**Kick-off: two-wheel robot car kit for schools**

A regional education authority is tendering for a small two-wheel robot car kit, run by an Arduino Uno format controller, for programming lessons. We plan 3,000 kits a year. The lowest compliant bid wins, so this is a cheap product, but it has to outlast several classes.

Pupils aged 14 and over build it with soldering irons and ordinary hand tools. They then program it to steer toward a torch, keep off walls and obey a 38 kHz infrared handset.

What it must do:
- Fit the schools' storage trays, 230 × 170 × 120 mm inside, fully wired.
- Weigh no more than 700 g ready to run.
- Carry 0.2 kg of added sensors over its nose.
- Reach 0.4 m/s on a level classroom floor.
- Start from rest on the schools' 10 degree lesson ramps with that load, and cross the foot of the ramp without scraping.
- Run for 3 hours on a charge at an average of 4 W, from a 7.4 V nominal supply.
- Survive being held against a wall with the drive on, in a room at 35 °C.

What it must fit:
- The controller keeps the Uno R3 outline, holes and socket positions, so that existing add-on boards and lesson programs work.
- Schools already own 8.4 V, 1 A lithium chargers with a 3.5 × 1.35 mm plug, centre positive. Charging must not need the car taken apart.
- One switch must stop the drive, even with the programming cable plugged in.

We do light sheet work, machining, printing, finishing, kitting and board assembly ourselves. Outside firms mould, cast, press and turn for us, and we buy catalogue motors, fasteners and electronics.

# The design

**What the ramp and the tray ask for**

The ramp sets the drive. At the limits of the brief the car weighs 0.7 kg and carries 0.2 kg, so a 10 degree slope pulls with 0.9 × 9.81 × sin 10° = 1.5 N. On wheels of 33 mm radius that is 0.025 N m each for two wheels. The tray sets the layout, because the controller, a motor driver, a battery, the sensors and the motors all have to share 230 × 170 mm.

I consider driving four wheels, which would grip well. But four small gear motors draw 0.16 A each just to turn, and 4 × 0.16 × 7.4 = 4.7 W already exceeds the 4 W average. Two more motors and wheels also add about 120 g. Two driven wheels and a ball caster draw 2.4 W on the same count, and the car turns on the spot by running its wheels in opposite directions.

A single deck would be the cheapest frame. In one row, the controller (68.6), light follower (42.5), driver (42), cell holder (41) and caster flange (32) take 226 mm, and the follower's lenses add 7. That is 233 against 230, with no room for wires. Placing things side by side saves length but uses up the room for added sensors. So I use two decks: drive, driver, cells and obstacle detectors below; controller, follower and remote receiver on top, where pupils plug and unplug.

**Drive**

I choose the common 1:48 plastic gear motor: 200 rpm, 0.08 N m stalled and 0.02 running at 6 V. The L298 bridge drops about 1.8 V, so the motors see 5.6 V. Free speed is then 200 × 5.6/6 = 187 rpm, or 0.65 m/s on a 66 mm tyre. A 1:120 gearbox would climb more easily but gives only 0.26 m/s.

Behind the bridge, whose drop grows with the current, I estimate 0.065 N m at stall, against the 0.025 that the ramp needs. The ramp is above the motor's running rating, so it is a short duty.

The shaft turns directly in the gearbox case, with no added bearing. Half of 0.9 kg is 4.4 N a wheel, acting 21 mm outside the case. On the flatted nylon shaft that gives 4.4 × 20.5 / 10 mm³ = 9 MPa, against about 50 at yield. Fatigue at the flats' corners is not shown and needs a running test.

Each gearbox is clamped to an aluminium block, 14 × 5 mm, standing on the lower deck. The wheel's moment pulls 4.4 × 21 / 2.5 = 37 N on the block's two M3 screws. I saw the blocks from flat bar, which needs no tool and leaves only holes to make.

**Decks, and a tail that must not scrape**

Both decks are 2 mm 5052 aluminium, laser cut and black anodised. At 3,000 a year, laser cutting avoids a blanking tool and lets me cut the many sensor holes freely. Acrylic would be cheap too, but the lower deck has to spread the driver's heat, and plastic hardly conducts it.

The decks are 200 mm long and 126 over the wings. Between the tyres they narrow to 90, which leaves 2.5 mm at each side. Brass posts 30 mm long part them. The gearboxes reach to 0.75 mm below the upper deck, so the next shorter post, 25 mm, would not clear them.

The lower deck's top is 15 mm above the floor. A line from the tail edge that just touches the tyre rises at 10.2 degrees, so the tail clears the ramp's foot by very little. A 3 mm deck would scrape at 9.4 degrees, and ordinary screw heads under the tail posts at about 9. Those two screws are therefore countersunk.

**Heat under the driver**

Above the driver board there are 18.4 mm to the upper deck, too little for an upright bridge chip with a finned sink. The chip lies flat, and an 8 mm aluminium block under the board leads its heat through a soft pad into the lower deck. I estimate 5 W at most with both wheels held, and 12 K/W, so about 60 K above the room. A resettable fuse for each motor holds 0.5 A and trips by 1 A.

The plugs on this board stand 16.5 mm tall. The upper deck has a 36 × 14 mm slot right above them, so their wires can rise at once.

**Cells and switch**

Three hours at 4 W is 12 Wh. Two 18650 cells of 2.2 Ah hold 16.3 Wh. Their holder lies across the lower deck behind the motors, since the caster and driver fill the front. Foam pads under the upper deck keep the cells in their clips.

The slide switch sits in one rear wing and the charging socket in the other. At off, the switch connects the cells to the socket. A diode on the driver keeps the programming cable's 5 V off the motors. A 3 A fuse sits on the plus tag.

**Wheels**

At 6,000 a year the hubs are worth a mould. They are red ABS with five hollow-backed spokes. Crush ribs grip the shaft's flats, so a wheel presses on by hand and needs no screw. The tyre is moulded natural rubber, stretched over the rim and keyed to it.

**Sensors and wiring**

The follower has six phototransistors, 36 degrees apart round the nose. Two infrared obstacle detectors stand at the front corners, turned 5 degrees outward. The remote receiver sits on the left wing. Twenty-five plug-in jumpers join the boards, so pupils can trace and change every signal. The upper deck also has a window for a standard hobby servo, but it can be used only with the follower taken off and the driver moved.

**Building and opening it**

Pupils solder the leaded parts, then fit the caster, lower boards, motors and cell holder. The upper deck goes on with its switch and socket already wired. The leads loop through the tail, so the deck can be lifted later without cutting them. The wheels go on last, and pull off again to reach the motor screws behind them. Changing worn cells means lifting the upper deck; I accept that because charging does not need it.

**Check against the brief**

- Tray: met. 200 × 147 mm, and about 100 high over the wire loops, in 230 × 170 × 120.
- Mass: about 630 g with cells, by estimate; to be weighed.
- Payload: met over the nose, where 0.2 kg presses the caster down, which helps. It then bears about 0.63/6 + 0.2 × 77/82 = 0.3 kg, of its rated 10. At the tail it would tip the car: 0.2 × 71 = 14 kg mm, against about 0.63 × 82/6 = 8.6 holding the nose down.
- Speed: 0.65 m/s free on 7.4 V. Loaded and on low cells, to be tested.
- Ramp: the torque is there by estimate, and starting is to be tested. The foot is cleared by 0.2 degrees on round tyres. About 0.3 mm of squash in the rubber, or a bent tail, uses that up, so the lower deck's tail must be shortened and its end posts moved forward before release, and this tested too.
- Nose lift: with cells behind the axle, I estimate that the nose rises above 0.037 N m a wheel, less than stall torque. The lesson program must ramp the power up over 0.3 s. Existing programs may not, so the driver board must be made to soften the start.
- Run time: 16.3 / 4 = 4.1 h on fresh cells; to be tested in lessons.
- Held against a wall at 35 °C: not shown. The bridge reaches about 35 + 60 = 95 °C, of 130 allowed. But the motors stall at about 0.065/0.08 × 1 A = 0.8 A, and the fuses need not trip below 1 A. Fuses that trip below 0.8 A, yet hold the ramp's 0.42 A, must be chosen, and both tested.
- Controller format: met for outline, holes and sockets. But the jumpers' plugs fill the room above the board, so an add-on board fits only with them pulled out. The car cannot drive then, so the need for working add-on boards is missed. Before release, the jumpers' connections must move out of an add-on board's way, and which signals the two can share must be settled. The model doesn't have this change yet: its jumpers still plug in above the controller.
- Charger and switch: met. The socket takes the 3.5 × 1.35 mm plug, centre positive, at up to 12 V, 1 A. Off cuts the cells from the driver, and the diode blocks the cable's 5 V.
- Torch, walls and handset: provided for. The detectors' emitters are bare, so their range has to be set below the point where stray light trips the receiver; to be tested.
- Added sensors: the 5 V supply already gives up to 0.17 A; what it can spare for them is to be tested.
- Assembly: soldering iron, screwdriver, hex key and spanner; met.
- Several classes' use: not shown; gears, wheel sockets and plugs need a wear test.
- Price: not costed; to be done before the bid. Seven of the eleven made pieces are flat boards or plain metal, cut without moulds, and another two are the decks.

design.py (build123d, millimetres) builds the pieces and their assembly, and ends with product, the parts list, where each made piece names the folder of its shop programs. Its other words: bodies: what moves as one, the first standing still; joins: how the copies of a body hold; joints: a tree, each at 0 in the pose drawn; holds_by: the pair that keeps a setting, or hand, or load; stops: copies that meet at the end of a range; rolls: how it runs on the floor; cables: drawn only; order: each copy with the way it comes from, and how far; show: about six seconds of the product at work; along: threaded on before the wire is fixed; yearly: how many are made in a year; spec: the ratings, loads, sizes and flows of such a product; drives: what moves each axis; tools: tool points with their payload. Part 1 of 2:

FILE: design.py
"""Two-wheel Arduino robot car. The nose points to -x, and the robot's left side is -y."""
import math

from build123d import *


UP = (Align.CENTER, Align.CENTER, Align.MIN)
DOWN = (Align.CENTER, Align.CENTER, Align.MAX)
SIDES = (-1, 1)  # left, right

# Fasteners and posts
M3, M3_PITCH, M3_CLEAR = 3, 0.5, 3.2
M2, M2_PITCH, M2_CLEAR = 2, 0.4, 2.2
POST_FLATS, LONG_POST, SHORT_POST, POST_THREAD = 4.7, 30, 10, 8
WASHER_D, WASHER_T = 6, 0.5
NUT_FLATS, NUT_H, LOCK_NUT_H = 5.5, 2.4, 4
SPRING_WASHER_D, SPRING_WASHER_BORE, SCREW_NECK_D, SCREW_NECK_L = 7, 2.8, 2.6, 1  # the washer is captive behind the rolled thread
SUNK_HEAD_D, SUNK_HEAD_H, SUNK_CONE_D, COUNTERSINK_D = 5.5, 1.65, 6.3, 6  # ISO 7046 M3, and its seat in a deck

# Decks
DECK_T = 2
LOWER_TOP = 15
LOWER_Z = LOWER_TOP - DECK_T
UPPER_Z = LOWER_TOP + LONG_POST
UPPER_TOP = UPPER_Z + DECK_T
DECK_END, WING_Y, WAIST_Y = 100, 63, 45
NOSE_Y, NOSE_ANGLE, FRONT_WING_X = 26.5, 40.5, -47
TAIL_Y, TAIL_ANGLE, REAR_WING_X = 29, 134, 58
CORNER_R, WING_R = 5, 2
NOTCH_Y, NOTCH_DEPTH, NOTCH_R = 21.5, 3.5, 1.5
NOSE_POST, WING_POST = (-86.5, 20.5), (-51, 54.5)
TAIL_POST, TAIL_SLOT = (95.5, 19.5), 33.5
NOSE_ROW_X, NOSE_ROW_PITCH = -92, 8
TAIL_ROW_X, TAIL_ROW_PITCH = 96, 10
FRONT_ROW, FRONT_INNER_ROW, FRONT_ROW_PITCH = (-81.5, 35.5), (-74, 31.5), 9.7
REAR_ROW, REAR_ROW_PITCH = (92, 32.5), 10.2
SERVO_X, SERVO_WINDOW, SERVO_HOLES, SERVO_HOLE = -52, (40.5, 20), (48, 10), 4.3  # takes a standard hobby servo
SERVO_RIB = (52.5, 2.4)
SENSOR_SLOT = ((-75, 25), (-32, 25), 4.5)  # from, to, width
MOTOR_SLOT = ((-19, 37.5), (43, 37.5), 4)
TIE_SLOTS = [((84.5, 5), (89.5, 5), 3), ((84.5, 11), (89.5, 11), 3)]
CABLE_SLOT = ((-15.5, -11), (-15.5, 11), 14)
CROSS_SLOT = ((34, -9.5), (34, 9.5), 9)
ROUND_WINDOW_X, ROUND_WINDOW_D = 63, 27
UPPER_SPARE = [(-59.5, 35), (-8, 24)]
TRIMMER_HOLE, TRIMMER_HOLE_D = (-49.5, 32.7), 4.5  # a screwdriver's way to each detector's inner trimmer
LOWER_SLOTS, LOWER_SLOT_W = [((-78, 26.5), 32), ((-71, 23.5), 19)], 4  # start and length, along the nose's slant
LOWER_SPARE = [(-17, 36), (-10, 30), (1.5, 33)]

# Wheels
TYRE_R, WHEEL_W = 33, 26
AXLE_X, AXLE_Z, WHEEL_Y = 25, TYRE_R, 60.5
SPOKE_ANGLE, TREAD_ANGLE = 42, 11.4
RIM_R, SEAT_R, LIP_T, LIP_LEAN = 26.25, 24.6, 1.2, 0.25
RIM_FACE = WHEEL_W / 2
RIM_MOUTH_R, BARREL_R, STEP_R, BACK_R = 25.3, 23.3, 22.4, 23.1
SPOKES, SPOKE_BACK, SPOKE_TIP_R, SPOKE_TIP_Z = 5, 6.2, 21, 11.3
SPOKE_TIP_W, SPOKE_FLARE, CROTCH_R, SPOKE_EDGE_R = 7.2, 7.5, 5.5, 0.7
HUB_WALL, SKIRT, RIB_T, RIB_LOW, HUB_DRAFT = 1.8, 1.3, 1.2, -8, 1.5  # the spokes' backs
DISH_R, DISH_FLOOR_R, DISH_Z, CAP_R, CAP_Z = 9.2, 6.5, 8, 4.6, 11
STUD_CIRCLE_R, STUD_R, STUD_Z = 6.8, 0.9, 9.8
BOSS_R, BOSS_END, SOCKET_DEPTH, SOCKET_PLAY, LEAD_IN = 4.1, -20, 8, 0.05, 0.4
CRUSH_R, CRUSH_GRIP, CRUSH_PITCH = 0.4, 0.1, 2  # ribs on the flats of the socket hold the wheel, with about 60 N
KEY_W, KEY_H, KEY_PLAY = 1, 0.7, 0.5  # two ribs across the rim drive the tyre
TREAD_PITCHES, TREAD_DEPTH, TYRE_WALL, BEAD_GRIP = 25, 0.8, 1.8, 0.5  # the beads, drawn free, stretch 2 % on the rim
CHEVRON_IN, CHEVRON_OUT, CHEVRON_L, CHEVRON_SWEEP, CHEVRON_LAG = 0.8, 5.8, 4.4, 3.2, 1
LUG_IN, LUG_L = 7.3, 5.4

# TT gear motor 1:48. Its z axis is the shaft, and z = 0 the face that lies on the mount.
GEARBOX_Y = 39.5
GEARBOX_REAR, GEARBOX_FRONT, GEARBOX_W, GEARBOX_T = 11.2, -25.8, 22.5, 18.8
NECK_END, NECK_T = -37, 17.2
CAN_D, CAN_T, CAN_START, CAN_END, CAP_END, BUSH_D, BUSH_END = 20, 15, -27, -45.5, -50.5, 8, -52.5
SHAFT_D, SHAFT_FLATS, SHAFT_OUT = 5.4, 3.7, 9
CASE_SCREWS, CASE_SCREW_D, SEAM_W, SEAM_DEPTH = [(7.5, -7.5), (7.5, 7.5)], 3.4, 0.3, 0.2  # of the case's two halves
FIXING_X, FIXING_PITCH, PEG_X, EAR_X = -20.5, 17.5, -11, 14.3
STRAP_T, STRAP_W, BUCKLE_W, BUCKLE_END, HOOK_X, HOOK_W = 0.8, 8.5, 11.5, -28.2, -30.5, 5
TAB_X, TAB_Y = -48, 5.8
MOUNT_W, MOUNT_T, MOUNT_H = 14, 5, 29.5
MOUNT_TAP_PITCH, MOUNT_TAP_DEPTH = 8, 6.5
MOUNT_X, MOUNT_Y = AXLE_X + FIXING_X, GEARBOX_Y + MOUNT_T / 2
MOUNT_HOLES_Z = [AXLE_Z - LOWER_TOP + k * FIXING_PITCH / 2 for k in SIDES]

# Ball caster. z = 0 is the underside of its flange.
CASTER_X, CASTER_HOLES, CASTER_SHELL_D, CASTER_OPENING = -57, 40, 27, 28
FLANGE_R, FLANGE_EAR_R, FLANGE_T, CASTER_WALL = 16, 5, 1, 0.6
BALL_D, BED_BALL_D = 15, 1.5
BALL_Z = BALL_D / 2 - LOWER_TOP
BED_RINGS = [(0, 1), (15, 7), (30, 14), (44, 20)]  # degrees from the top, balls

# Cell holder, screwed on the lower deck behind the motors
HOLDER_X, HOLDER_W, HOLDER_L, HOLDER_H, HOLDER_SIDE_H, HOLDER_FLOOR, HOLDER_WALL = 63.5, 41, 77, 20, 7, 2, 1.2
CELL_D, CELL_L, CELL_PITCH, CELL_SHIFT = 18.4, 68, 19.6, 2.3  # 18650 with its protection board
CELL_Z = HOLDER_FLOOR + CELL_D / 2
HOLDER_HOLES = [(0, k * 18) for k in SIDES]
CLIP_W, CLIP_Z, CLIP_BARB = 12, 14.7, 0.65
CONTACT_T, TAG_W, TAG_Z = 0.4, 3, 22.5
CELL_TAG_Y = HOLDER_L / 2 - HOLDER_WALL - CONTACT_T / 2
SPRING_WIRE, SPRING_FOOT_R, SPRING_TIP_R, SPRING_TURNS, SPRING_FREE = 0.8, 5.5, 2.3, 4, 9.2  # 1.8 N/mm: 7 N at the fitted 5.2, and 2 N on a 65 mm cell
FOAM, FOAM_Y = (26, 10, 15), 22  # two pads under the upper deck, squeezed by a third, keep the cells in their clips
FUSE_D, FUSE_L, FUSE_WIRE, FUSE_LEG, FUSE_Z = 3.2, 11, 0.6, 5.2, 22  # in its sleeve, on the plus tag

# Power switch and charging socket, in the upper deck's rear wings
SWITCH_AT, SWITCH_HOLES, SWITCH_BODY, SWITCH_KNOB, SWITCH_TRAVEL, SWITCH_LUG_PITCH = (63.5, 50), 19, (7.4, 14.5, 7), 3, 3.5, 4.7
SWITCH_EAR_T, SWITCH_KNOB_OUT, SWITCH_LUG_H = 2, 5.5, 4
CHARGE_AT, CHARGE_NECK, CHARGE_PITCH, CHARGE_FLATS, CHARGE_L, CHARGE_PLAY = (64, -50), 8, 0.75, 7.3, 12, 0.2
CHARGE_FLANGE_D, CHARGE_FLANGE_H, CHARGE_MOUTH, CHARGE_PIN, CHARGE_DEPTH = 10.2, 1.5, 3.9, 1.3, 9  # for a 3.5 x 1.35 plug
CHARGE_NUT_FLATS, CHARGE_NUT_H, CHARGE_TAG, CHARGE_TAG_PITCH = 10, 2, (1.6, 0.3, 5), 2.6

# Boards. Each lies with its underside on z = 0 of its own frame.
BOARD_T, PITCH, PIN, PIN_TAIL, LEAD_HOLE = 1.6, 2.54, 0.64, 3, 1
BAR_H, PIN_OUT, SOCKET_H, ANGLED_Z = 2.54, 6, 8.5, 4
PLUG_W, PLUG_BORE, FEMALE_L, MALE_L, CRIMP_SUNK, CONTACT_GRIP = 2.48, 1.5, 14, 13, 2, 0.02
LENS_D, LENS_L, LENS_FLANGE_D, LENS_Z, LENS_AHEAD = 5, 8.6, 5.8, 3, 1.5
TERMINAL_PITCH, TERMINAL_FRONT, TERMINAL_BACK, TERMINAL_H, TERMINAL_WIRE_Z = 5, 4, 3.6, 10, 3.6
LATCH_Z, JACK_Z, JACK_LUG_H, SOCKET_FLOOR, CLAMP_Z, DIAL_Z = 3, 6.5, 3.6, 1, 1.2, 4.6
TALL_TRIMMER, LOW_TRIMMER = (4.8, 9.5, 10), (4.5, 7, 6.6)
CHIP_L, CHIP_W, CHIP_H, CHIP_SPAN, CHIP_LEADS = 15.9, 11, 3.4, 14.2, 10  # PowerSO-20
SINK_L, SINK_W, SINK_H, GAP_PAD_T = 16, 15, 8, 2.5  # under the chip's slug; the pad is squeezed by a fifth

UNO_OUTLINE = [(0, 26.67), (-66.04, 26.67), (-66.04, 24.13), (-68.58, 21.59), (-68.58, -11.18), (-66.04, -13.72), (-66.04, -25.15), (-64.52, -26.67), (0, -26.67)]  # Uno R3 format
UNO_HOLES = [(-13.97, 24.13), (-66.04, 19.05), (-66.04, -8.89), (-15.24, -24.13)]
UNO_ROW_Y = 24.13
DRIVER_SIDE, DRIVER_HOLE_SQUARE = 42, 35
DRIVER_HOLES = [(i * DRIVER_HOLE_SQUARE / 2, k * DRIVER_HOLE_SQUARE / 2) for i in SIDES for k in SIDES]
FOLLOWER_R, FOLLOWER_BACK, FOLLOWER_HEADER_X, FOLLOWER_HOLES = 22, 20.5, 15.8, [(0, -15), (0, 15)]
EYES, EYE_STEP, EYE_R = 6, 36, 20.2
EYE_ANGLES = [90 + k * EYE_STEP for k in range(EYES)]
DETECTOR_FRONT, DETECTOR_BACK, DETECTOR_W = -16.5, 7.5, 20
DETECTOR_POST, DETECTOR_YAW = (-52, 40), 5
RECEIVER_FRONT, RECEIVER_BACK, RECEIVER_W, RECEIVER_YAW = -14.5, 17, 13, 22.5


def along(start, angle, distance):
    return start[0] + distance * math.cos(math.radians(angle)), start[1] + distance * math.sin(math.radians(angle))


def both_sides(*points):
    return [(x, side * y) for x, y in points for side in SIDES]


def row(count, pitch=PITCH, x=0):
    return [(x, ((count - 1) / 2 - k) * pitch) for k in range(count)]


REAR_POST = along(TAIL_POST, TAIL_ANGLE, TAIL_SLOT)
LONG_POSTS = both_sides(NOSE_POST, WING_POST, REAR_POST, TAIL_POST)
FRONT_ROW_HOLES = [along(FRONT_ROW, NOSE_ANGLE, k * FRONT_ROW_PITCH) for k in range(4)]
RECEIVER_POST = both_sides(FRONT_ROW_HOLES[-1])[0]
MOUNT_SCREWS = both_sides(*[(MOUNT_X + k * MOUNT_TAP_PITCH / 2, MOUNT_Y) for k in SIDES])
CASTER_SCREWS = both_sides((CASTER_X, CASTER_HOLES / 2))
HOLDER_SCREWS = [(HOLDER_X + x, y) for x, y in HOLDER_HOLES]
TAIL_SCREWS = both_sides(TAIL_POST)
REAR_ROW_HOLES = [along(REAR_ROW, TAIL_ANGLE, k * REAR_ROW_PITCH) for k in range(4)]
SWITCH_SCREWS = [(SWITCH_AT[0], SWITCH_AT[1] + y) for _, y in row(2, SWITCH_HOLES)]

# The leads of each kind of soldered part, in the order of its pin numbers
LEADS = {
    "Analog socket": row(6), "Short socket": row(8), "Long socket": row(10),
    "Pair header": row(2), "Supply header": row(4), "Control header": row(6), "Follower header": row(8), "Angled header": row(3),
    "Programming header": [(k * PITCH / 2, y) for _, y in row(3) for k in SIDES],
    "Latch header": row(3), "Terminal": row(2, TERMINAL_PITCH), "Eye": row(2), "Emitter": row(2),
    "Power jack": [(0, 0), (6, 0), (3, 4.7)],  # PJ-102A: centre pin, sleeve, switch
    "Upright sensor": row(3)[::-1], "Flat sensor": row(3),  # Minicast: seen from the lens, leads down, pin 1 is on the left
    "Dial trimmer": [(-2.5, 2.5), (2.5, 0), (-2.5, -2.5)],
    "Tall trimmer": row(3)[::-1], "Low trimmer": [(PITCH / 2, -PITCH), (-PITCH / 2, 0), (PITCH / 2, PITCH)],  # 3296W and 3266W
    "Bridge chip": [],
}
LEAD_PIECES = {
    **{kind: kind + " lead" for kind in LEADS}, **{kind: "Socket contact" for kind in LEADS if kind.endswith("socket")}, **{kind: "Header pin" for kind in LEADS if kind.endswith("header")},
    "Angled header": "Angled pin", "Latch header": "Latch pin", "Power jack": "Jack lug", "Terminal": "Terminal clamp", "Dial trimmer": "Dial trimmer leg",
}
INNER_PIECES = {"Power jack": "Jack pin", "Dial trimmer": "Dial trimmer rotor", "Tall trimmer": "Tall trimmer screw", "Low trimmer": "Low trimmer screw"}
WIDE_HOLES = {"Terminal": 1.3, "Power jack": 1.6}

# Reference: kind, x, y, turn
CONTROLLER_PARTS = {
    "J1": ("Analog socket", -57.15, UNO_ROW_Y, -90), "J2": ("Short socket", -36.83, UNO_ROW_Y, -90),
    "J3": ("Short socket", -54.61, -UNO_ROW_Y, 90), "J4": ("Long socket", -30.23, -UNO_ROW_Y, 90),
    "J5": ("Programming header", -64.9, -1.27, 180), "J6": ("Supply header", -46.5, 18, 90),
    "J7": ("Power jack", -12, 17, 0), "J8": ("Latch header", -10.5, -20.5, 0),
}
DRIVER_PARTS = {
    "J1": ("Terminal", 16.8, 7.5, 0), "J2": ("Terminal", -16.8, -5.4, 180), "J3": ("Terminal", -16.8, 5.4, 180),
    "J4": ("Control header", 7, -7, 180), "J5": ("Pair header", 11, -1, 0), "J6": ("Pair header", 7, 5.5, 0),
    "U1": ("Bridge chip", -3.7, 0, 0),
}
FOLLOWER_PARTS = {
    "J1": ("Follower header", FOLLOWER_HEADER_X, 0, 180), "J2": ("Pair header", FOLLOWER_HEADER_X + PITCH, -3 * PITCH, 180), "RV1": ("Dial trimmer", 0.5, 0, 0),
    **{f"Q{k + 1}": ("Eye", *along((0, 0), angle, EYE_R), angle) for k, angle in enumerate(EYE_ANGLES)},
}
DETECTOR_PARTS = {
    "J1": ("Angled header", 5.5, 0, 0), "D1": ("Emitter", -11.5, 6.8, 180), "U2": ("Upright sensor", -13.8, -5.6, 180),
    "RV1": ("Low trimmer", 0.5, -7.2, 90), "RV2": ("Tall trimmer", 0, 7.2, 90),
}
RECEIVER_PARTS = {"J1": ("Angled header", 15, 0, 0), "U1": ("Flat sensor", -12.3, 0, 0)}

# Each board: its place, its screw holes and its soldered parts
BOARDS = {
    "controller": (Location((61, 0, UPPER_TOP + SHORT_POST + WASHER_T)), UNO_HOLES, CONTROLLER_PARTS),
    "follower": (Location((-61, 0, UPPER_TOP + SHORT_POST)), FOLLOWER_HOLES, FOLLOWER_PARTS),
    "receiver": (Location((*RECEIVER_POST, UPPER_TOP + SHORT_POST), (0, 0, RECEIVER_YAW)), [(0, 0)], RECEIVER_PARTS),
    "driver": (Location((-23, 0, LOWER_TOP + SHORT_POST)), DRIVER_HOLES, DRIVER_PARTS),
    **{name: (Location((DETECTOR_POST[0], side * DETECTOR_POST[1], LOWER_TOP + SHORT_POST), (0, 0, -side * DETECTOR_YAW)), [(0, 0)], DETECTOR_PARTS)
       for name, side in (("left detector", -1), ("right detector", 1))},
}
UPPER_BOARDS, LOWER_BOARDS = list(BOARDS)[:3], list(BOARDS)[3:]


def posts_of(*boards):
    return [tuple((BOARDS[board][0] * Pos(*hole)).position)[:2] for board in boards for hole in BOARDS[board][1]]


def lead_places(kind):
    if kind == "Bridge chip":
        return [Rot(0, 0, turn) * Pos(x, 0) for turn in (0, 180) for _, x in row(CHIP_LEADS, PITCH / 2)]
    return [Location((x, y), 90 if kind == "Power jack" and y else 0) for x, y in LEADS[kind]]


def leads_of(kind, x, y, turn):
    return [tuple((Location((x, y), turn) * Pos(*lead)).position)[:2] for lead in LEADS[kind]]


# ---------------------------------------------------------------- decks and mounts

def slot(start, end, width):
    middle = ((start[0] + end[0]) / 2, (start[1] + end[1]) / 2)
    with BuildSketch() as opening:
        with Locations(middle):
            SlotCenterToCenter(math.dist(start, end), width, rotation=math.degrees(math.atan2(end[1] - start[1], end[0] - start[0])))
    return opening.sketch


def slot_pair(start, end, width):
    return [slot(a, b, width) for a, b in zip(both_sides(start), both_sides(end))]


def deck_blank(notched):
    """The outline that both decks share, with the slot and the rows of holes round its ends."""
    nose = (-DECK_END + (WING_Y - NOSE_Y) / math.tan(math.radians(NOSE_ANGLE)), WING_Y)
    tail = (DECK_END + (WING_Y - TAIL_Y) / math.tan(math.radians(TAIL_ANGLE)), WING_Y)
    corners = [((-DECK_END + NOTCH_DEPTH, NOTCH_Y), NOTCH_R), ((-DECK_END, NOTCH_Y), NOTCH_R)] if notched else []
    corners += [((-DECK_END, NOSE_Y), CORNER_R), (nose, CORNER_R), ((FRONT_WING_X, WING_Y), WING_R), ((FRONT_WING_X, WAIST_Y), WING_R),
                ((REAR_WING_X, WAIST_Y), WING_R), ((REAR_WING_X, WING_Y), WING_R), (tail, CORNER_R), ((DECK_END, TAIL_Y), CORNER_R)]
    corners = corners[::-1] + [((x, -y), radius) for (x, y), radius in corners]
    with BuildSketch() as blank:
        Polygon(*[point for point, _ in corners], align=None)
        for point, radius in corners:
            fillet(blank.vertices().sort_by_distance(point)[0], radius)
        add(slot(*both_sides(NOSE_POST), M3_CLEAR), mode=Mode.SUBTRACT)
        with Locations(*row(5, NOSE_ROW_PITCH, NOSE_ROW_X), *row(3, TAIL_ROW_PITCH, TAIL_ROW_X), *both_sides(WING_POST, *FRONT_ROW_HOLES)):
            Circle(M3_CLEAR / 2, mode=Mode.SUBTRACT)
    return blank.sketch


def make_upper_deck():
    with BuildPart() as deck:
        with BuildSketch():
            add(deck_blank(notched=False))
            with Locations((SERVO_X, 0)):
                RectangleRounded(*SERVO_WINDOW, 1, mode=Mode.SUBTRACT)
                SlotOverall(*SERVO_RIB, mode=Mode.SUBTRACT)
                with GridLocations(*SERVO_HOLES, 2, 2):
                    Circle(SERVO_HOLE / 2, mode=Mode.SUBTRACT)
            add([slot(*CABLE_SLOT), slot(*CROSS_SLOT)], mode=Mode.SUBTRACT)
            for sizes in (SENSOR_SLOT, MOTOR_SLOT, *TIE_SLOTS, (TAIL_POST, REAR_POST, M3_CLEAR)):
                add(slot_pair(*sizes), mode=Mode.SUBTRACT)
            with Locations((ROUND_WINDOW_X, 0)):
                Circle(ROUND_WINDOW_D / 2, mode=Mode.SUBTRACT)
            with Locations(*both_sides(TRIMMER_HOLE)):
                Circle(TRIMMER_HOLE_D / 2, mode=Mode.SUBTRACT)
            with Locations(SWITCH_AT):  # for the switch's knob
                RectangleRounded(SWITCH_KNOB + 1, SWITCH_KNOB + SWITCH_TRAVEL + 1.5, 1, mode=Mode.SUBTRACT)
            with Locations(*SWITCH_SCREWS):
                Circle(M2_CLEAR / 2, mode=Mode.SUBTRACT)
            with Locations(CHARGE_AT):  # its flats keep the charging socket from turning
                add(double_flat(CHARGE_NECK + CHARGE_PLAY, CHARGE_FLATS + CHARGE_PLAY), mode=Mode.SUBTRACT)
            inner_row = [along(FRONT_INNER_ROW, NOSE_ANGLE, k * FRONT_ROW_PITCH) for k in range(3)]
            with Locations(*both_sides(*inner_row, *REAR_ROW_HOLES, *UPPER_SPARE), *posts_of("controller", "follower")):
                Circle(M3_CLEAR / 2, mode=Mode.SUBTRACT)
        extrude(amount=DECK_T)
    return deck.part


def make_lower_deck():
    with BuildPart() as deck:
        with BuildSketch():
            add(deck_blank(notched=True))
            for start, length in LOWER_SLOTS:
                add(slot_pair(start, along(start, NOSE_ANGLE, length), LOWER_SLOT_W), mode=Mode.SUBTRACT)
            with Locations((CASTER_X, 0)):
                Circle(CASTER_OPENING / 2, mode=Mode.SUBTRACT)
            with Locations(*both_sides(*LOWER_SPARE, TAIL_POST, REAR_POST, *REAR_ROW_HOLES[2:]), *posts_of(*LOWER_BOARDS), *MOUNT_SCREWS, *CASTER_SCREWS, *HOLDER_SCREWS):
                Circle(M3_CLEAR / 2, mode=Mode.SUBTRACT)
        extrude(amount=DECK_T)
        with Locations(*TAIL_SCREWS):  # sunk heads let the tail clear the foot of a 10 degree ramp
            Cone(COUNTERSINK_D / 2, M3_CLEAR / 2, (COUNTERSINK_D - M3_CLEAR) / 2, align=UP, mode=Mode.SUBTRACT)
    return deck.part


def make_motor_mount():
    with BuildPart() as mount:
        Box(MOUNT_W, MOUNT_T, MOUNT_H, align=UP)
        with BuildSketch(Plane.XZ):
            with Locations(*[(0, z) for z in MOUNT_HOLES_Z]):
                Circle(M3_CLEAR / 2)
        extrude(amount=MOUNT_T, both=True, mode=Mode.SUBTRACT)
        with GridLocations(MOUNT_TAP_PITCH, 1, 2, 1):
            Cylinder(M3 / 2, MOUNT_TAP_DEPTH, align=UP, mode=Mode.SUBTRACT)
            Cylinder((M3 - M3_PITCH) / 2, MOUNT_TAP_DEPTH + 3 * M3_PITCH, align=UP, mode=Mode.SUBTRACT)
    return mount.part


# ---------------------------------------------------------------- wheels (z points outboard, z = 0 is the mid-plane)

def turned(points):
    """A closed (r, z) outline in the XZ plane, to be revolved about z."""
    with BuildSketch(Plane.XZ) as section:
        Polygon(*points, align=None)
    return section.sketch


def double_flat(diameter, flats, z=0):
    with BuildSketch(Plane.XY.offset(z)) as section:
        Circle(diameter / 2)
        Rectangle(flats, diameter + 1, mode=Mode.INTERSECT)
    return section.sketch


def spoke_half_width(radius):
    return SPOKE_TIP_W / 2 + (SPOKE_TIP_R - radius) * math.tan(math.radians(SPOKE_FLARE))


def make_wheel_hub():
    seat_z, root_r = RIM_FACE - LIP_T - LIP_LEAN, SEAT_R - 0.7
    crown = [(DISH_R + 1.5, RIM_FACE), (SPOKE_TIP_R, SPOKE_TIP_Z), (root_r, SPOKE_TIP_Z - 2.4)]
    pocket_in, pocket_out = DISH_R + 2.3, SPOKE_TIP_R - 0.5
    with BuildPart() as pocket:  # hollows a spoke from behind, on both sides of its rib
        with BuildSketch(Plane.XY.offset(SPOKE_BACK)):
            Polygon(*[(r, side * (spoke_half_width(r) - SKIRT)) for r, side in ((pocket_in, -1), (pocket_out, -1), (pocket_out, 1), (pocket_in, 1))], align=None)
            Rectangle(2 * RIM_R, RIB_T, mode=Mode.SUBTRACT)
        extrude(amount=RIM_FACE - SPOKE_BACK, taper=HUB_DRAFT)
        extrude(turned([(0, 0), (root_r, 0), *[(r, z - HUB_WALL) for r, z in crown[::-1]], (0, RIM_FACE - HUB_WALL)]), amount=SPOKE_TIP_W, both=True, mode=Mode.INTERSECT)
    with BuildPart() as groove:  # hollows the ring behind the dish, between the ribs
        revolve(turned([(DISH_R - 1.5, SPOKE_BACK), (DISH_R + 1.35, SPOKE_BACK), (DISH_R + 1.25, DISH_Z + 3), (DISH_R + 0.55, DISH_Z + 3)]), Axis.Z)
        with BuildSketch(Plane.XY.offset(RIM_FACE)):
            with PolarLocations(DISH_R, SPOKES):
                Rectangle(5, RIB_T + 0.4)
        extrude(amount=SPOKE_BACK - RIM_FACE, taper=HUB_DRAFT, mode=Mode.SUBTRACT)
    with BuildPart() as rib:
        with BuildSketch(Plane.XY.offset(SPOKE_BACK)):
            Rectangle(root_r, RIB_T, align=(Align.MIN, Align.CENTER))
        extrude(amount=RIB_LOW - SPOKE_BACK, taper=0.6)
        extrude(turned([(1, RIB_LOW), (CAP_R, RIB_LOW), (pocket_in, 0), (root_r, SPOKE_BACK - 3), (root_r, SPOKE_BACK), (1, SPOKE_BACK)]), amount=RIB_T, both=True, mode=Mode.INTERSECT)
    with BuildPart() as hub:
        with BuildSketch(Plane.XY.offset(SPOKE_BACK)) as star:
            with PolarLocations(0, SPOKES):
                Polygon(*[(r, side * spoke_half_width(r)) for r, side in ((0, -1), (RIM_R, -1), (RIM_R, 1), (0, 1))], align=None)
            fillet([v for v in star.vertices() if math.hypot(v.X, v.Y) < SPOKE_TIP_R], CROTCH_R)
        extrude(amount=RIM_FACE - SPOKE_BACK + 1, taper=HUB_DRAFT)
        with BuildSketch(Plane.XZ) as face:  # crowned spokes round a dish with a cap
            with BuildLine():
                Polyline((DISH_R, RIM_FACE), *crown, (root_r, SPOKE_BACK), (0, SPOKE_BACK), (0, CAP_Z), (CAP_R - 0.1, CAP_Z), (CAP_R, DISH_Z), (DISH_FLOOR_R, DISH_Z))
                RadiusArc((DISH_FLOOR_R, DISH_Z), (DISH_R, RIM_FACE), -7)
            make_face()
            fillet(face.vertices().sort_by_distance((CAP_R, CAP_Z))[0], 0.5)
            fillet(face.vertices().sort_by_distance((DISH_R, RIM_FACE))[0], 0.5)
            fillet(face.vertices().sort_by_distance((SPOKE_TIP_R, SPOKE_TIP_Z))[0], 2)
        revolve(axis=Axis.Z, mode=Mode.INTERSECT)
        flank_tops = [e for e in hub.edges() if e.geom_type != GeomType.CIRCLE and min((e @ 0).Z, (e @ 1).Z) > SPOKE_BACK + 1
                      and math.hypot((e @ 0.5).X, (e @ 0.5).Y) > DISH_R + 1.5 and abs((e @ 0.5).Y) > 0.1]
        fillet(flank_tops, SPOKE_EDGE_R)
        with Locations((0, 0, DISH_Z - 0.5)), PolarLocations(STUD_CIRCLE_R, SPOKES, 180 / SPOKES):  # mock wheel studs
            Cone(STUD_R, STUD_R - 0.15, STUD_Z - DISH_Z + 0.5, align=UP)
        add(groove.part, mode=Mode.SUBTRACT)
        with PolarLocations(0, SPOKES):
            add(pocket.part, mode=Mode.SUBTRACT)
            add(rib.part)
        revolve(turned([(RIM_R, RIM_FACE), (RIM_MOUTH_R, RIM_FACE), (BARREL_R, RIM_FACE - 0.9), (BARREL_R - 0.15, SPOKE_BACK + 1), (STEP_R, SPOKE_BACK + 0.5),
                        (STEP_R - 0.05, SPOKE_BACK), (BACK_R, 0.5 - RIM_FACE), (BACK_R + 0.5, -RIM_FACE), (RIM_R - 2 * LEAD_IN, -RIM_FACE), (RIM_R, 1.5 * LEAD_IN - RIM_FACE),
                        (RIM_R, LIP_T - RIM_FACE), (SEAT_R, -seat_z), (SEAT_R, seat_z), (RIM_R, RIM_FACE - LIP_T)]), Axis.Z)
        with PolarLocations(SEAT_R, 2):
            Box(2 * KEY_H, KEY_W, 2 * RIM_FACE - LIP_T)
        with Locations((0, 0, BOSS_END)):
            Cone(BOSS_R, CAP_R, SPOKE_BACK - BOSS_END, align=UP)
        # Socket for the TT motor's shaft, 5.4 with two flats 3.7 apart, with a lead-in; a core goes on up to the cap
        extrude(double_flat(SHAFT_D + SOCKET_PLAY, SHAFT_FLATS + SOCKET_PLAY, BOSS_END), amount=SOCKET_DEPTH, mode=Mode.SUBTRACT)
        extrude(double_flat(SHAFT_D + 2 * LEAD_IN, SHAFT_FLATS + 2 * LEAD_IN, BOSS_END), amount=2 * LEAD_IN, taper=35, mode=Mode.SUBTRACT)
        with Locations((0, 0, BOSS_END + SOCKET_DEPTH)):
            Cone(SHAFT_FLATS / 2 - 0.1, SHAFT_FLATS / 2 - 0.35, CAP_Z - HUB_WALL - BOSS_END - SOCKET_DEPTH, align=UP, mode=Mode.SUBTRACT)
        with Locations((0, 0, BOSS_END + 1)), GridLocations(SHAFT_FLATS + 2 * (CRUSH_R - CRUSH_GRIP), CRUSH_PITCH, 2, 2):
            Cone(CRUSH_R / 2, CRUSH_R, 1, align=UP)
            with Locations((0, 0, 1)):
                Cylinder(CRUSH_R, SOCKET_DEPTH - 2, align=UP)
    return hub.part


def tyre_section(crown_r, wall, bead):
    """The tyre's section out to crown_r: a flat crown, sloping shoulders and short side walls; with bead, on down to the rim."""
    shoulder, side = (crown_r - 0.7, RIM_FACE - 2), (crown_r - 2.7, RIM_FACE)
    inner = [(crown_r - wall - 0.7, RIM_FACE - TYRE_WALL - 1), (crown_r - wall, CHEVRON_OUT)]
    seat_z = RIM_FACE - LIP_T - LIP_LEAN
    foot = [(RIM_R + 0.9, RIM_FACE), (RIM_R + 0.05, RIM_FACE - 0.5), (RIM_R + 0.05, RIM_FACE - LIP_T), (SEAT_R - BEAD_GRIP, seat_z - 0.02), (SEAT_R - BEAD_GRIP, seat_z - TYRE_WALL),
            (RIM_R + 0.5, seat_z - TYRE_WALL + 0.3)] if bead else [(side[0] - 1.2, RIM_FACE - 0.6)]
    with BuildSketch(Plane.XZ) as section:
        with BuildLine():
            Polyline((crown_r, 0), (crown_r, CHEVRON_OUT), shoulder)
            RadiusArc(shoulder, side, -2.4)
            Polyline(side, *foot, *inner, (crown_r - wall, 0))
            mirror(about=Plane.XZ)
        make_face()
    return section.sketch


def make_tyre():
    with BuildPart() as blocks:  # one pitch of tread: a chevron between two shoulder lugs
        with BuildSketch(Plane.YZ.offset(RIM_R)):
            for side in SIDES:
                Polygon(*[(k * CHEVRON_L / 2 - CHEVRON_LAG - sweep, side * z) for k, sweep, z in
                          ((-1, CHEVRON_SWEEP, CHEVRON_IN), (1, CHEVRON_SWEEP, CHEVRON_IN), (1, 0, CHEVRON_OUT), (-1, 0, CHEVRON_OUT))][::side], align=None)
                with Locations((0, side * (LUG_IN + RIM_FACE / 2))):
                    RectangleRounded(LUG_L, RIM_FACE, 0.8)
        extrude(amount=TYRE_R)
        revolve(tyre_section(TYRE_R, 2 * TREAD_DEPTH, bead=False), Axis.Z, mode=Mode.INTERSECT)
    with BuildPart() as tyre:
        revolve(tyre_section(TYRE_R - TREAD_DEPTH, TYRE_WALL, bead=True), Axis.Z)
        with PolarLocations(0, TREAD_PITCHES, 180 / TREAD_PITCHES):
            add(blocks.part)
        with PolarLocations(SEAT_R, 2, SPOKE_ANGLE - TREAD_ANGLE + 180 / TREAD_PITCHES):  # notches for the rim's keys
            Box(2 * KEY_H + 0.2, KEY_W + KEY_PLAY, WHEEL_W, mode=Mode.SUBTRACT)
    return tyre.part


# ---------------------------------------------------------------- boards

def bare_board(outline, holes, parts):
    with BuildPart() as board:
        with BuildSketch():
            add(outline)
            with Locations(*holes):
                Circle(M3_CLEAR / 2, mode=Mode.SUBTRACT)
            for part in parts.values():
                if LEADS[part[0]]:
                    with Locations(*leads_of(*part)):
                        Circle(WIDE_HOLES.get(part[0], LEAD_HOLE) / 2, mode=Mode.SUBTRACT)
        extrude(amount=BOARD_T)
    return board.part


def make_controller_board():
    with BuildSketch() as outline:
        Polygon(*UNO_OUTLINE, align=None)
    return bare_board(outline.sketch, UNO_HOLES, CONTROLLER_PARTS)


def make_driver_board():
    with BuildSketch() as outline:
        RectangleRounded(DRIVER_SIDE, DRIVER_SIDE, 2)
    return bare_board(outline.sketch, DRIVER_HOLES, DRIVER_PARTS)


def make_follower_board():
    with BuildSketch() as outline:
        Circle(FOLLOWER_R)
        with Locations((FOLLOWER_BACK, 0)):
            Rectangle(FOLLOWER_R, 2 * FOLLOWER_R, align=(Align.MIN, Align.CENTER), mode=Mode.SUBTRACT)
    return bare_board(outline.sketch, FOLLOWER_HOLES, FOLLOWER_PARTS)


def make_detector_board():
    with BuildSketch() as outline:
        with Locations((DETECTOR_FRONT, 0)):
            Rectangle(DETECTOR_BACK - DETECTOR_FRONT, DETECTOR_W, align=(Align.MIN, Align.CENTER))
    return bare_board(outline.sketch, [(0, 0)], DETECTOR_PARTS)


def make_receiver_board():
    with BuildSketch() as outline:
        with Locations((RECEIVER_FRONT, 0)):
            Rectangle(RECEIVER_BACK - RECEIVER_FRONT, RECEIVER_W, align=(Align.MIN, Align.CENTER))
    return bare_board(outline.sketch, [(0, 0)], RECEIVER_PARTS)


def make_heat_sink():
    with BuildPart() as sink:  # bonded under the board with thermal glue, it leads the bridge's heat into the lower deck
        Box(SINK_L, SINK_W, SINK_H, align=DOWN)
    return sink.part


def make_gap_pad():
    with BuildPart() as pad:
        Box(SINK_L, SINK_W, GAP_PAD_T, align=DOWN)
    return pad.part


# ---------------------------------------------------------------- bought: TT gear motor; its gears and rotor are left out

MOTOR_AXIS = Plane.YZ.shift_origin((0, 0, -GEARBOX_T / 2))


def flat_sided(diameter, thickness, x):
    with BuildSketch(MOTOR_AXIS.offset(x)) as section:
        Circle(diameter / 2)
        Rectangle(diameter + 1, thickness, mode=Mode.INTERSECT)
    return section.sketch


def make_gearbox():
    neck_face = (NECK_T - GEARBOX_T) / 2
    with BuildPart() as box:
        with Locations((GEARBOX_FRONT, 0, 0)):
            Box(GEARBOX_REAR - GEARBOX_FRONT, GEARBOX_W, GEARBOX_T, align=(Align.MIN, Align.CENTER, Align.MAX))
        fillet(box.edges().filter_by(Axis.Z).group_by(Axis.X)[-1], 4.5)
        chamfer(box.faces().sort_by(Axis.Z)[-1].edges() + box.faces().sort_by(Axis.Z)[0].edges(), 0.4)
        outline = section(box.part, Plane.XY.offset(-GEARBOX_T / 2), mode=Mode.PRIVATE)
        extrude(outline - offset(outline, -SEAM_DEPTH, mode=Mode.PRIVATE), amount=SEAM_W / 2, both=True, mode=Mode.SUBTRACT)
        with Locations(*CASE_SCREWS):  # sunk screw heads
            Cylinder(CASE_SCREW_D / 2 + 0.2, 2, align=DOWN, mode=Mode.SUBTRACT)
            with Locations((0, 0, -2)):
                Cylinder(CASE_SCREW_D / 2, 1.2, align=UP)
        recess = cross_recess(-0.8, 0.6 * CASE_SCREW_D)
        with Locations(*CASE_SCREWS):
            add(recess, mode=Mode.SUBTRACT)
        extrude(flat_sided(GEARBOX_W - 0.2, NECK_T, NECK_END), amount=GEARBOX_FRONT - NECK_END)
        extrude(flat_sided(CAN_D, CAN_T, NECK_END), amount=CAN_START - NECK_END, mode=Mode.SUBTRACT)
        with BuildSketch(Plane.XY.offset(-GEARBOX_T / 2)):  # ear
            with Locations((EAR_X - 1.5, 0)):
                SlotCenterToCenter(3, 5.4)
            with Locations((EAR_X, 0)):
                Circle(1.4, mode=Mode.SUBTRACT)
        extrude(amount=1.4, both=True)
        with BuildSketch(Plane.XZ):  # hook for the strap
            Polygon((HOOK_X - 2.5, neck_face), (HOOK_X, neck_face), (HOOK_X, 0.1), (BUCKLE_END, 0.1), (BUCKLE_END, 1.4), (HOOK_X - 1.8, 1.4), (HOOK_X - 2.5, 0.7), align=None)
        extrude(amount=HOOK_W / 2, both=True)
        with Locations((PEG_X, 0, 0)):
            Cylinder(2, 2, align=UP)
        with Locations(*row(2, FIXING_PITCH, FIXING_X)):
            Hole(M3 / 2 + 0.05)
        Hole(SHAFT_D / 2 + 0.05)
    return box.part


def make_motor_can():
    with BuildPart() as can:
        extrude(flat_sided(CAN_D, CAN_T, CAN_END), amount=CAN_START - CAN_END)
        with Locations(*[(CAN_END + 1.2, 0, (side * CAN_T - GEARBOX_T) / 2) for side in SIDES]):  # staking notches
            Box(1.6, 2.4, 1, mode=Mode.SUBTRACT)
    return can.part


def make_motor_cap():
    with BuildPart() as cap:
        extrude(flat_sided(CAN_D, CAN_T, CAP_END), amount=CAN_END - CAP_END)
        fillet(cap.faces().sort_by(Axis.X)[0].edges(), 1)
        with BuildSketch(MOTOR_AXIS.offset(CAP_END)):
            Circle(BUSH_D / 2)
        extrude(amount=BUSH_END - CAP_END)
    return cap.part


def make_motor_tabs():
    with BuildPart() as tabs:
        with Locations(*[(TAB_X, side * TAB_Y, (CAN_T - GEARBOX_T) / 2) for side in SIDES]):
            Box(2, 0.4, 2.6, align=UP)
    return tabs.part


def make_motor_strap():
    middle, bend = -GEARBOX_T / 2, 2.2
    with BuildPart() as strap:
        with BuildSketch(Plane.XZ) as band:
            Polygon((BUCKLE_END, 0), (CAP_END - STRAP_T, 0), (CAP_END - STRAP_T, middle), (CAP_END, middle), (CAP_END, -STRAP_T), (BUCKLE_END, -STRAP_T), align=None)
            fillet(band.vertices().sort_by_distance((CAP_END - STRAP_T, 0))[0], bend + STRAP_T)
            fillet(band.vertices().sort_by_distance((CAP_END, -STRAP_T))[0], bend)
        extrude(amount=STRAP_W / 2, both=True)
        with BuildSketch(MOTOR_AXIS.offset(CAP_END)):  # ring round the rear bush
            Circle(BUSH_D / 2 + 2)
        extrude(amount=-STRAP_T)
        with BuildSketch(MOTOR_AXIS.offset(CAP_END)):
            Circle(BUSH_D / 2)
        extrude(amount=-STRAP_T, mode=Mode.SUBTRACT)
        with BuildSketch():  # buckle
            with Locations(((BUCKLE_END + NECK_END) / 2, 0)):
                RectangleRounded(BUCKLE_END - NECK_END, BUCKLE_W, 1.5)
        extrude(amount=-STRAP_T)
        with Locations((HOOK_X - 2.2, 0, 0)):
            Box(4.4, HOOK_W + 0.6, 3 * STRAP_T, mode=Mode.SUBTRACT)
    return strap.part


def make_motor_shaft():
    with BuildPart() as shaft:
        extrude(double_flat(SHAFT_D, SHAFT_FLATS, SHAFT_OUT), amount=-GEARBOX_T - 2 * SHAFT_OUT)
        with Locations((0, 0, 0.5)):
            Cylinder(SHAFT_D / 2, GEARBOX_T + 1, align=DOWN)
        with Locations((0, 0, SHAFT_OUT), (0, 0, -GEARBOX_T - SHAFT_OUT)):
            Cylinder(0.9, 12, mode=Mode.SUBTRACT)
    return shaft.part


# ---------------------------------------------------------------- bought: ball caster

def make_caster_shell():
    outer, mouth = CASTER_SHELL_D / 2, BALL_D / 2 - 0.55
    with BuildPart() as shell:
        with BuildSketch():
            ear, lean = CASTER_HOLES / 2, math.degrees(math.asin((FLANGE_R - FLANGE_EAR_R) / (CASTER_HOLES / 2)))
            Circle(FLANGE_R)
            for side in SIDES:
                flank = [along((0, 0), side * lean, FLANGE_R), along((0, side * ear), side * lean, FLANGE_EAR_R)]
                Polygon(*(flank + [(-x, y) for x, y in flank[::-1]])[::side], align=None)
            with Locations(*row(2, CASTER_HOLES)):
                Circle(FLANGE_EAR_R)
                Circle(M3_CLEAR / 2 + 0.2, mode=Mode.SUBTRACT)
            Circle(outer - CASTER_WALL, mode=Mode.SUBTRACT)
        extrude(amount=FLANGE_T)
        revolve(turned([(outer, 0), (outer - CASTER_WALL, 0), (outer - CASTER_WALL, BALL_Z + 1.3), (outer - 2.8, BALL_Z - 1.4), (mouth, BALL_Z - 3),
                        (mouth, BALL_Z - 3 - CASTER_WALL), (outer - 2.5, BALL_Z - 2), (outer, BALL_Z + 1.1)]), Axis.Z)
    return shell.part


def make_caster_cup():
    race, wall_r, floor = BALL_D / 2 + BED_BALL_D, CASTER_SHELL_D / 2 - CASTER_WALL, -1.8
    foot = lambda radius, z: (math.sqrt(radius ** 2 - (z - BALL_Z) ** 2), z)
    with BuildPart() as cup:
        with BuildSketch(Plane.XZ):
            with BuildLine():
                RadiusArc((0, BALL_Z + race + CASTER_WALL), foot(race + CASTER_WALL, floor), race + CASTER_WALL)
                Polyline(foot(race + CASTER_WALL, floor), (wall_r - 2.2, floor + 0.2), (wall_r - CASTER_WALL, 0), (wall_r - CASTER_WALL, FLANGE_T))
                RadiusArc((wall_r - CASTER_WALL, FLANGE_T), (wall_r + 1.4, FLANGE_T), 1.05)
                Polyline((wall_r + 1.4, FLANGE_T), (wall_r, FLANGE_T), (wall_r, -0.3), (wall_r - 2, floor - 0.4), foot(race, floor - CASTER_WALL))
                RadiusArc(foot(race, floor - CASTER_WALL), (0, BALL_Z + race), -race)
                Line((0, BALL_Z + race), (0, BALL_Z + race + CASTER_WALL))
            make_face()
        revolve(axis=Axis.Z)
    return cup.part


def make_caster_bed():
    with BuildPart() as bed:
        for slope, count in BED_RINGS:
            z, radius = along((BALL_Z, 0), slope, (BALL_D + BED_BALL_D) / 2)
            with Locations((0, 0, z)), PolarLocations(radius, count):
                Sphere(BED_BALL_D / 2 - 0.01)
    return bed.part


def make_caster_ball():
    with BuildPart() as ball:
        Sphere(BALL_D / 2)
    return ball.part


# ---------------------------------------------------------------- bought: supply

def make_cell_holder():
    with BuildPart() as holder:
        Box(HOLDER_W, HOLDER_L, HOLDER_H, align=UP)
        fillet(holder.edges().filter_by(Axis.Z), 1)
        with Locations((0, 0, HOLDER_FLOOR)), GridLocations(CELL_PITCH, 1, 2, 1):
            Box(CELL_D + 0.4, HOLDER_L - 2 * HOLDER_WALL, HOLDER_H, align=UP, mode=Mode.SUBTRACT)
        with Locations((0, 0, HOLDER_SIDE_H)):  # low sides, where a finger reaches under a cell
            Box(2 * HOLDER_W, HOLDER_L - 2 * HOLDER_WALL, HOLDER_H, align=UP, mode=Mode.SUBTRACT)
        with BuildSketch(Plane.XZ):  # clips that spring over the cells, with lead-ins
            Rectangle(CELL_PITCH - CELL_D - 0.4, CELL_Z + 2, align=(Align.CENTER, Align.MIN))
            wall = (CELL_PITCH + CELL_D) / 2 + 0.2
            Polygon((wall, 0), (HOLDER_W / 2, 0), (HOLDER_W / 2, CLIP_Z + 2), (wall + 0.4, CLIP_Z + 2), (wall - 0.2 - CLIP_BARB, CLIP_Z), (wall, CELL_Z + 1.5), align=None)
            mirror(about=Plane.YZ)
        extrude(amount=CLIP_W / 2, both=True)
        with Locations(*[(x, y, HOLDER_FLOOR) for x, y in HOLDER_HOLES]):
            Cylinder(3.6, HOLDER_H, align=UP, mode=Mode.SUBTRACT)
            CounterSinkHole(M3_CLEAR / 2, SUNK_CONE_D / 2, counter_sink_angle=90)
    return holder.part


def make_cell_contacts():
    wall = CELL_TAG_Y - CONTACT_T / 2
    button, fitted = wall - CELL_L / 2 - CELL_SHIFT, wall - CELL_L / 2 + CELL_SHIFT
    height = fitted + 0.2 - SPRING_WIRE / 2  # as the cell's foot squeezes it
    coil = Helix(pitch=height / SPRING_TURNS, height=height, radius=SPRING_FOOT_R, cone_angle=-math.degrees(math.atan((SPRING_FOOT_R - SPRING_TIP_R) / height)))
    with BuildPart() as spring:
        with BuildSketch(Plane(coil @ 0, z_dir=coil % 0)):
            Circle(SPRING_WIRE / 2)
        sweep(path=coil, is_frenet=True)
    with BuildPart() as contacts:
        for side in SIDES:  # the rear cell's plus looks right, the front cell's left
            x = side * CELL_PITCH / 2
            with Locations(*[(x, end * CELL_TAG_Y, CELL_Z - 1) for end in SIDES]):
                Box(14, CONTACT_T, 15)
            with Locations(Location((x, side * wall, CELL_Z), (90 * side, 0, 0))):
                Cone(3.5, 2.8, button, align=UP)
            with Locations(Location((x, -side * (wall - 0.1), CELL_Z), (-90 * side, 0, 0))):
                add(spring.part)
            with Locations((x, CELL_TAG_Y, TAG_Z)):  # solder tag
                Box(TAG_W, CONTACT_T, 6, align=DOWN)
        with Locations((0, -CELL_TAG_Y, CELL_Z)):  # link that puts the cells in series
            Box(CELL_PITCH, CONTACT_T, 4)
    return contacts.part


def make_cell():
    with BuildPart() as cell:
        Cylinder(CELL_D / 2, CELL_L - 1.2, align=UP)
        chamfer(cell.edges().filter_by(GeomType.CIRCLE), 0.4)
        Cylinder(3.3, CELL_L, align=UP)
    return cell.part


def make_foam_pad():
    with BuildPart() as pad:
        Box(*FOAM, align=DOWN)
        with BuildSketch(Plane.XZ):  # as the cells squeeze it
            with Locations((0, CELL_Z - LONG_POST)), GridLocations(CELL_PITCH, 1, 2, 1):
                Circle(CELL_D / 2 - 0.5)
        extrude(amount=FOAM[1], both=True, mode=Mode.SUBTRACT)
    return pad.part


def make_fuse_wire():
    with BuildPart() as wire:
        with Locations((0, 0, -FUSE_LEG)):
            Box(FUSE_WIRE, FUSE_WIRE, FUSE_LEG + FUSE_L - CRIMP_SUNK, align=UP)
        with Locations((0, 0, 1)):  # the cartridge
            Cylinder(1.2, 7, align=UP)
    return wire.part


def make_fuse():
    with BuildPart() as sleeve:
        Cylinder(FUSE_D / 2, FUSE_L, align=UP)
        chamfer(sleeve.edges().filter_by(GeomType.CIRCLE), 0.5)
        add(make_fuse_wire(), mode=Mode.SUBTRACT)
        with Locations((0, 0, FUSE_L)):
            Cylinder(LEAD_D / 2, CRIMP_SUNK, align=DOWN, mode=Mode.SUBTRACT)
    return sleeve.part


def make_charge_socket():
    with BuildPart() as body:
        Cylinder(CHARGE_NECK / 2, CHARGE_L, align=DOWN)
        Box(CHARGE_NECK, CHARGE_FLATS, CHARGE_L, align=DOWN, mode=Mode.INTERSECT)
        Cylinder(CHARGE_FLANGE_D / 2, CHARGE_FLANGE_H, align=UP)
        chamfer(body.edges().group_by(Axis.Z)[-1], 0.5)
        with Locations((0, 0, CHARGE_FLANGE_H)):
            Cylinder(CHARGE_MOUTH / 2, CHARGE_DEPTH, align=DOWN, mode=Mode.SUBTRACT)
    return body.part


def make_charge_contacts():
    with BuildPart() as contacts:
        with Locations((0, 0, CHARGE_FLANGE_H - CHARGE_DEPTH)):
            Cylinder(CHARGE_PIN / 2, CHARGE_DEPTH - 1, align=UP)
        fillet(contacts.edges().group_by(Axis.Z)[-1], 0.3 * CHARGE_PIN)
        with Locations((0, 0, -CHARGE_L)), GridLocations(1, CHARGE_TAG_PITCH, 1, 3):  # sleeve, centre pin, switch
            Box(*CHARGE_TAG, align=DOWN)
            with Locations(Location((0, 0, -0.65 * CHARGE_TAG[2]), (90, 0, 0))):  # wire eye
                Cylinder(0.28 * CHARGE_TAG[0], 2, mode=Mode.SUBTRACT)
    return contacts.part


def make_charge_nut():
    with BuildPart() as nut:
        with BuildSketch(Plane.XY.offset(-DECK_T)):
            RegularPolygon(CHARGE_NUT_FLATS / 2, 6, major_radius=False, rotation=30)
            Circle(CHARGE_NECK / 2 + 0.02, mode=Mode.SUBTRACT)
        extrude(amount=-CHARGE_NUT_H)
    return nut.part

def make_switch_frame():
    with BuildPart() as frame:
        Box(*SWITCH_BODY, align=UP)
        with BuildSketch():
            SlotCenterToCenter(SWITCH_HOLES, 5, rotation=90)
        extrude(amount=SWITCH_EAR_T)
        with Locations(*row(2, SWITCH_HOLES)):
            Hole(M2 / 2)
        Box(SWITCH_KNOB + 0.2, SWITCH_KNOB + SWITCH_TRAVEL, 1, align=UP, mode=Mode.SUBTRACT)
        with Locations((0, 0, 0.6)):
            Box(5.2, 8.4 + SWITCH_TRAVEL, 3.2, align=UP, mode=Mode.SUBTRACT)
    return frame.part


def make_switch_lugs():
    with BuildPart() as lugs:
        with Locations(*[(x, y, SWITCH_BODY[2]) for x, y in row(3, SWITCH_LUG_PITCH)]):  # run, common, charge
            Box(2, 0.5, SWITCH_LUG_H, align=UP)
    return lugs.part


def make_switch_slider():
    with BuildPart() as slider:
        with Locations((0, 0, 0.65)):
            Box(5, 8, 3.1, align=UP)
            Box(SWITCH_KNOB, SWITCH_KNOB, SWITCH_KNOB_OUT + 0.65, align=DOWN)
    return slider.part


# ---------------------------------------------------------------- bought: soldered parts (z = 0 is the board's top) and jumper plugs

def pin(top, side=PIN):
    with BuildPart() as lead:
        with Locations((0, 0, -PIN_TAIL)):
            Box(side, side, PIN_TAIL + top, align=UP)
    return lead.part


def bent_pin(height, reach, side=PIN):
    """A lead that rises from the board and turns toward +x."""
    with BuildPart() as lead:
        with BuildSketch(Plane.XZ) as shape:
            Polygon((-side / 2, -PIN_TAIL), (side / 2, -PIN_TAIL), (side / 2, height - side / 2), (reach, height - side / 2), (reach, height + side / 2), (-side / 2, height + side / 2), align=None)
            fillet(shape.vertices().sort_by_distance((-side, height + side))[0], 1.3 * side)
            fillet(shape.vertices().sort_by_distance((side / 2, height - side / 2))[0], 0.3 * side)
        extrude(amount=side / 2, both=True)
    return lead.part


def header_bar(kind):
    with BuildPart() as bar:
        with BuildSketch():
            with Locations(*LEADS[kind]):
                cut, half = 0.35, PITCH / 2
                Polygon((half, cut - half), (half, half - cut), (half - cut, half), (cut - half, half), (-half, half - cut), (-half, cut - half), (cut - half, -half), (half - cut, -half), align=None)
                Rectangle(PIN, PIN, mode=Mode.SUBTRACT)
        extrude(amount=BAR_H)
    return bar.part


def socket_strip(kind):
    with BuildPart() as strip:
        Box(PITCH, PITCH * len(LEADS[kind]), SOCKET_H, align=UP)
        with Locations(*LEADS[kind]):
            add(pin(SOCKET_FLOOR), mode=Mode.SUBTRACT)
            with Locations((0, 0, SOCKET_FLOOR)):
                Box(PLUG_BORE, PLUG_BORE, SOCKET_H, align=UP, mode=Mode.SUBTRACT)
    return strip.part


def make_analog_socket():
    return socket_strip("Analog socket")


def make_short_socket():
    return socket_strip("Short socket")


def make_long_socket():
    return socket_strip("Long socket")


def make_socket_contact():
    with BuildPart() as contact:
        add(pin(SOCKET_FLOOR))
        with Locations((0, 0, SOCKET_FLOOR)):
            Box(PLUG_BORE, PLUG_BORE, SOCKET_H - 2.5, align=UP)
        with Locations((0, 0, SOCKET_FLOOR + 1)):
            Box(PIN - CONTACT_GRIP, PIN - CONTACT_GRIP, SOCKET_H, align=UP, mode=Mode.SUBTRACT)
    return contact.part


def make_pair_header():
    return header_bar("Pair header")


def make_supply_header():
    return header_bar("Supply header")


def make_control_header():
    return header_bar("Control header")


def make_follower_header():
    return header_bar("Follower header")


def make_programming_header():
    return header_bar("Programming header")


def make_header_pin():
    return pin(BAR_H + PIN_OUT)


def make_angled_header():
    return header_bar("Angled header")


def make_angled_pin():
    return bent_pin(ANGLED_Z, PITCH / 2 + PIN_OUT)


def make_latch_pin():
    with BuildPart() as lead:
        add(bent_pin(LATCH_Z, 9))
        with Locations((2.5, 0, LATCH_Z)):  # barb that keeps it in the shroud
            Box(0.8, 1.4, PIN)
    return lead.part


def make_latch_header():
    with BuildPart() as shroud:
        with Locations((6.5, 0, 0)):
            Box(10, 10.4, 5.6, align=UP)
        with Locations((9.5, 0, 5.6)):  # catch for the plug's latch
            Box(4, 7.4, 1.8, align=UP)
        with Locations((8.5, 0, LATCH_Z)):
            Box(10, 8.2, 3, mode=Mode.SUBTRACT)
        with Locations((7.7, 0, 4)):
            Box(5, 5, 4, align=UP, mode=Mode.SUBTRACT)
        with Locations(*LEADS["Latch header"]):
            add(make_latch_pin(), mode=Mode.SUBTRACT)
    return shroud.part


def make_jack_lug():
    with BuildPart() as lug:
        with Locations((0, 0, -PIN_TAIL)):
            Box(0.4, 1.3, PIN_TAIL + JACK_LUG_H, align=UP)
        with Locations((0, 0, JACK_LUG_H)):  # barbed head
            Box(0.4, 2.6, 2, align=DOWN)
    return lug.part


def make_jack_pin():
    with BuildPart() as centre:  # 2 mm centre pin for a 5.5 x 2.1 plug, riveted to the first lug
        with Locations(Location((-0.2, 0, JACK_Z), (0, 90, 0))):
            Cylinder(JACK_Z - JACK_LUG_H, 0.4, align=UP)
            Cylinder(1, 12.5, align=UP)
            with Locations((0, 0, 4.2)):
                Cylinder(1.6, 0.5, align=UP)
    return centre.part


def make_power_jack():
    with BuildPart() as jack:
        with BuildSketch(Plane.YZ.offset(0.2)):
            Rectangle(8.6, JACK_Z, align=(Align.CENTER, Align.MIN))
            with Locations((0, JACK_Z)):
                Circle(4.3)
        extrude(amount=11)
        with Locations((12.7, 0, 0)):
            Box(3.5, 9, 11, align=UP)
        with Locations(lead_places("Power jack")[2] * Pos(-0.2, 0)):  # boss around the switch lug
            Box(1.6, 4, JACK_LUG_H + 0.6, align=UP)
        with Locations(Location((4, 0, JACK_Z), (0, 90, 0))):
            Cylinder(3.15, 12, align=UP, mode=Mode.SUBTRACT)
        add(make_jack_pin(), mode=Mode.SUBTRACT)
        with Locations(*lead_places("Power jack")):
            add(make_jack_lug(), mode=Mode.SUBTRACT)
    return jack.part


def make_terminal_clamp():
    with BuildPart() as clamp:
        add(pin(CLAMP_Z, 0.85))
        with Locations((0, 0, CLAMP_Z)):
            Box(4.8, 3.8, 5.2, align=UP)
            Cylinder(1.8, 7.4, align=UP)
        with Locations((1, 0, TERMINAL_WIRE_Z)):
            Box(5, 2.4, 2.4, mode=Mode.SUBTRACT)
        with Locations((0, 0, CLAMP_Z + 7.4)):
            Box(4, 0.6, 1.6, mode=Mode.SUBTRACT)
    return clamp.part


def make_terminal():
    with BuildPart() as housing:
        extrude(turned([(TERMINAL_FRONT, 0), (TERMINAL_FRONT, 6.8), (TERMINAL_FRONT - 1.4, TERMINAL_H), (0.4 - TERMINAL_BACK, TERMINAL_H), (-TERMINAL_BACK, 6.8), (-TERMINAL_BACK, 0)]), amount=TERMINAL_PITCH, both=True)
        with Locations(*LEADS["Terminal"]):
            add(pin(CLAMP_Z, 0.85), mode=Mode.SUBTRACT)
            with Locations((0, 0, CLAMP_Z)):
                Cylinder(1.85, TERMINAL_H, align=UP, mode=Mode.SUBTRACT)
            with Locations((1.6, 0, CLAMP_Z)):
                Box(8, 3.8, 5.2, align=UP, mode=Mode.SUBTRACT)
    return housing.part


def make_eye_lead():
    with BuildPart() as lead:
        add(bent_pin(LENS_Z, LENS_AHEAD + 3, 0.5))
        with Locations((LENS_AHEAD + 3.8, 0, LENS_Z)):  # its flag, cast in the lens
            Box(1.8, 1.4, 0.5)
    return lead.part


def make_eye():
    with BuildPart() as lens:
        with Locations(Location((LENS_AHEAD, 0, LENS_Z), (0, 90, 0))):
            Cylinder(LENS_FLANGE_D / 2, 1, align=UP)
            Cylinder(LENS_D / 2, LENS_L - LENS_D / 2, align=UP)
            with Locations((0, 0, LENS_L - LENS_D / 2)):
                Sphere(LENS_D / 2, arc_size1=0, align=UP)
        with Locations(*LEADS["Eye"]):
            add(make_eye_lead(), mode=Mode.SUBTRACT)
    return lens.part


def make_emitter():
    return make_eye()


def make_emitter_lead():
    return make_eye_lead()


def make_upright_sensor_lead():
    return pin(1, 0.5)


def make_upright_sensor():
    with BuildPart() as sensor:
        with Locations((0, 0, 1)):
            Box(3.2, 6.4, 7, align=UP)
        chamfer(sensor.edges().filter_by(Axis.Z).group_by(Axis.X)[-1], 0.7)
        with Locations(Location((1.6, 0, 5.2), (0, 90, 0))):
            Sphere(2.1, arc_size1=0, align=UP)
    return sensor.part
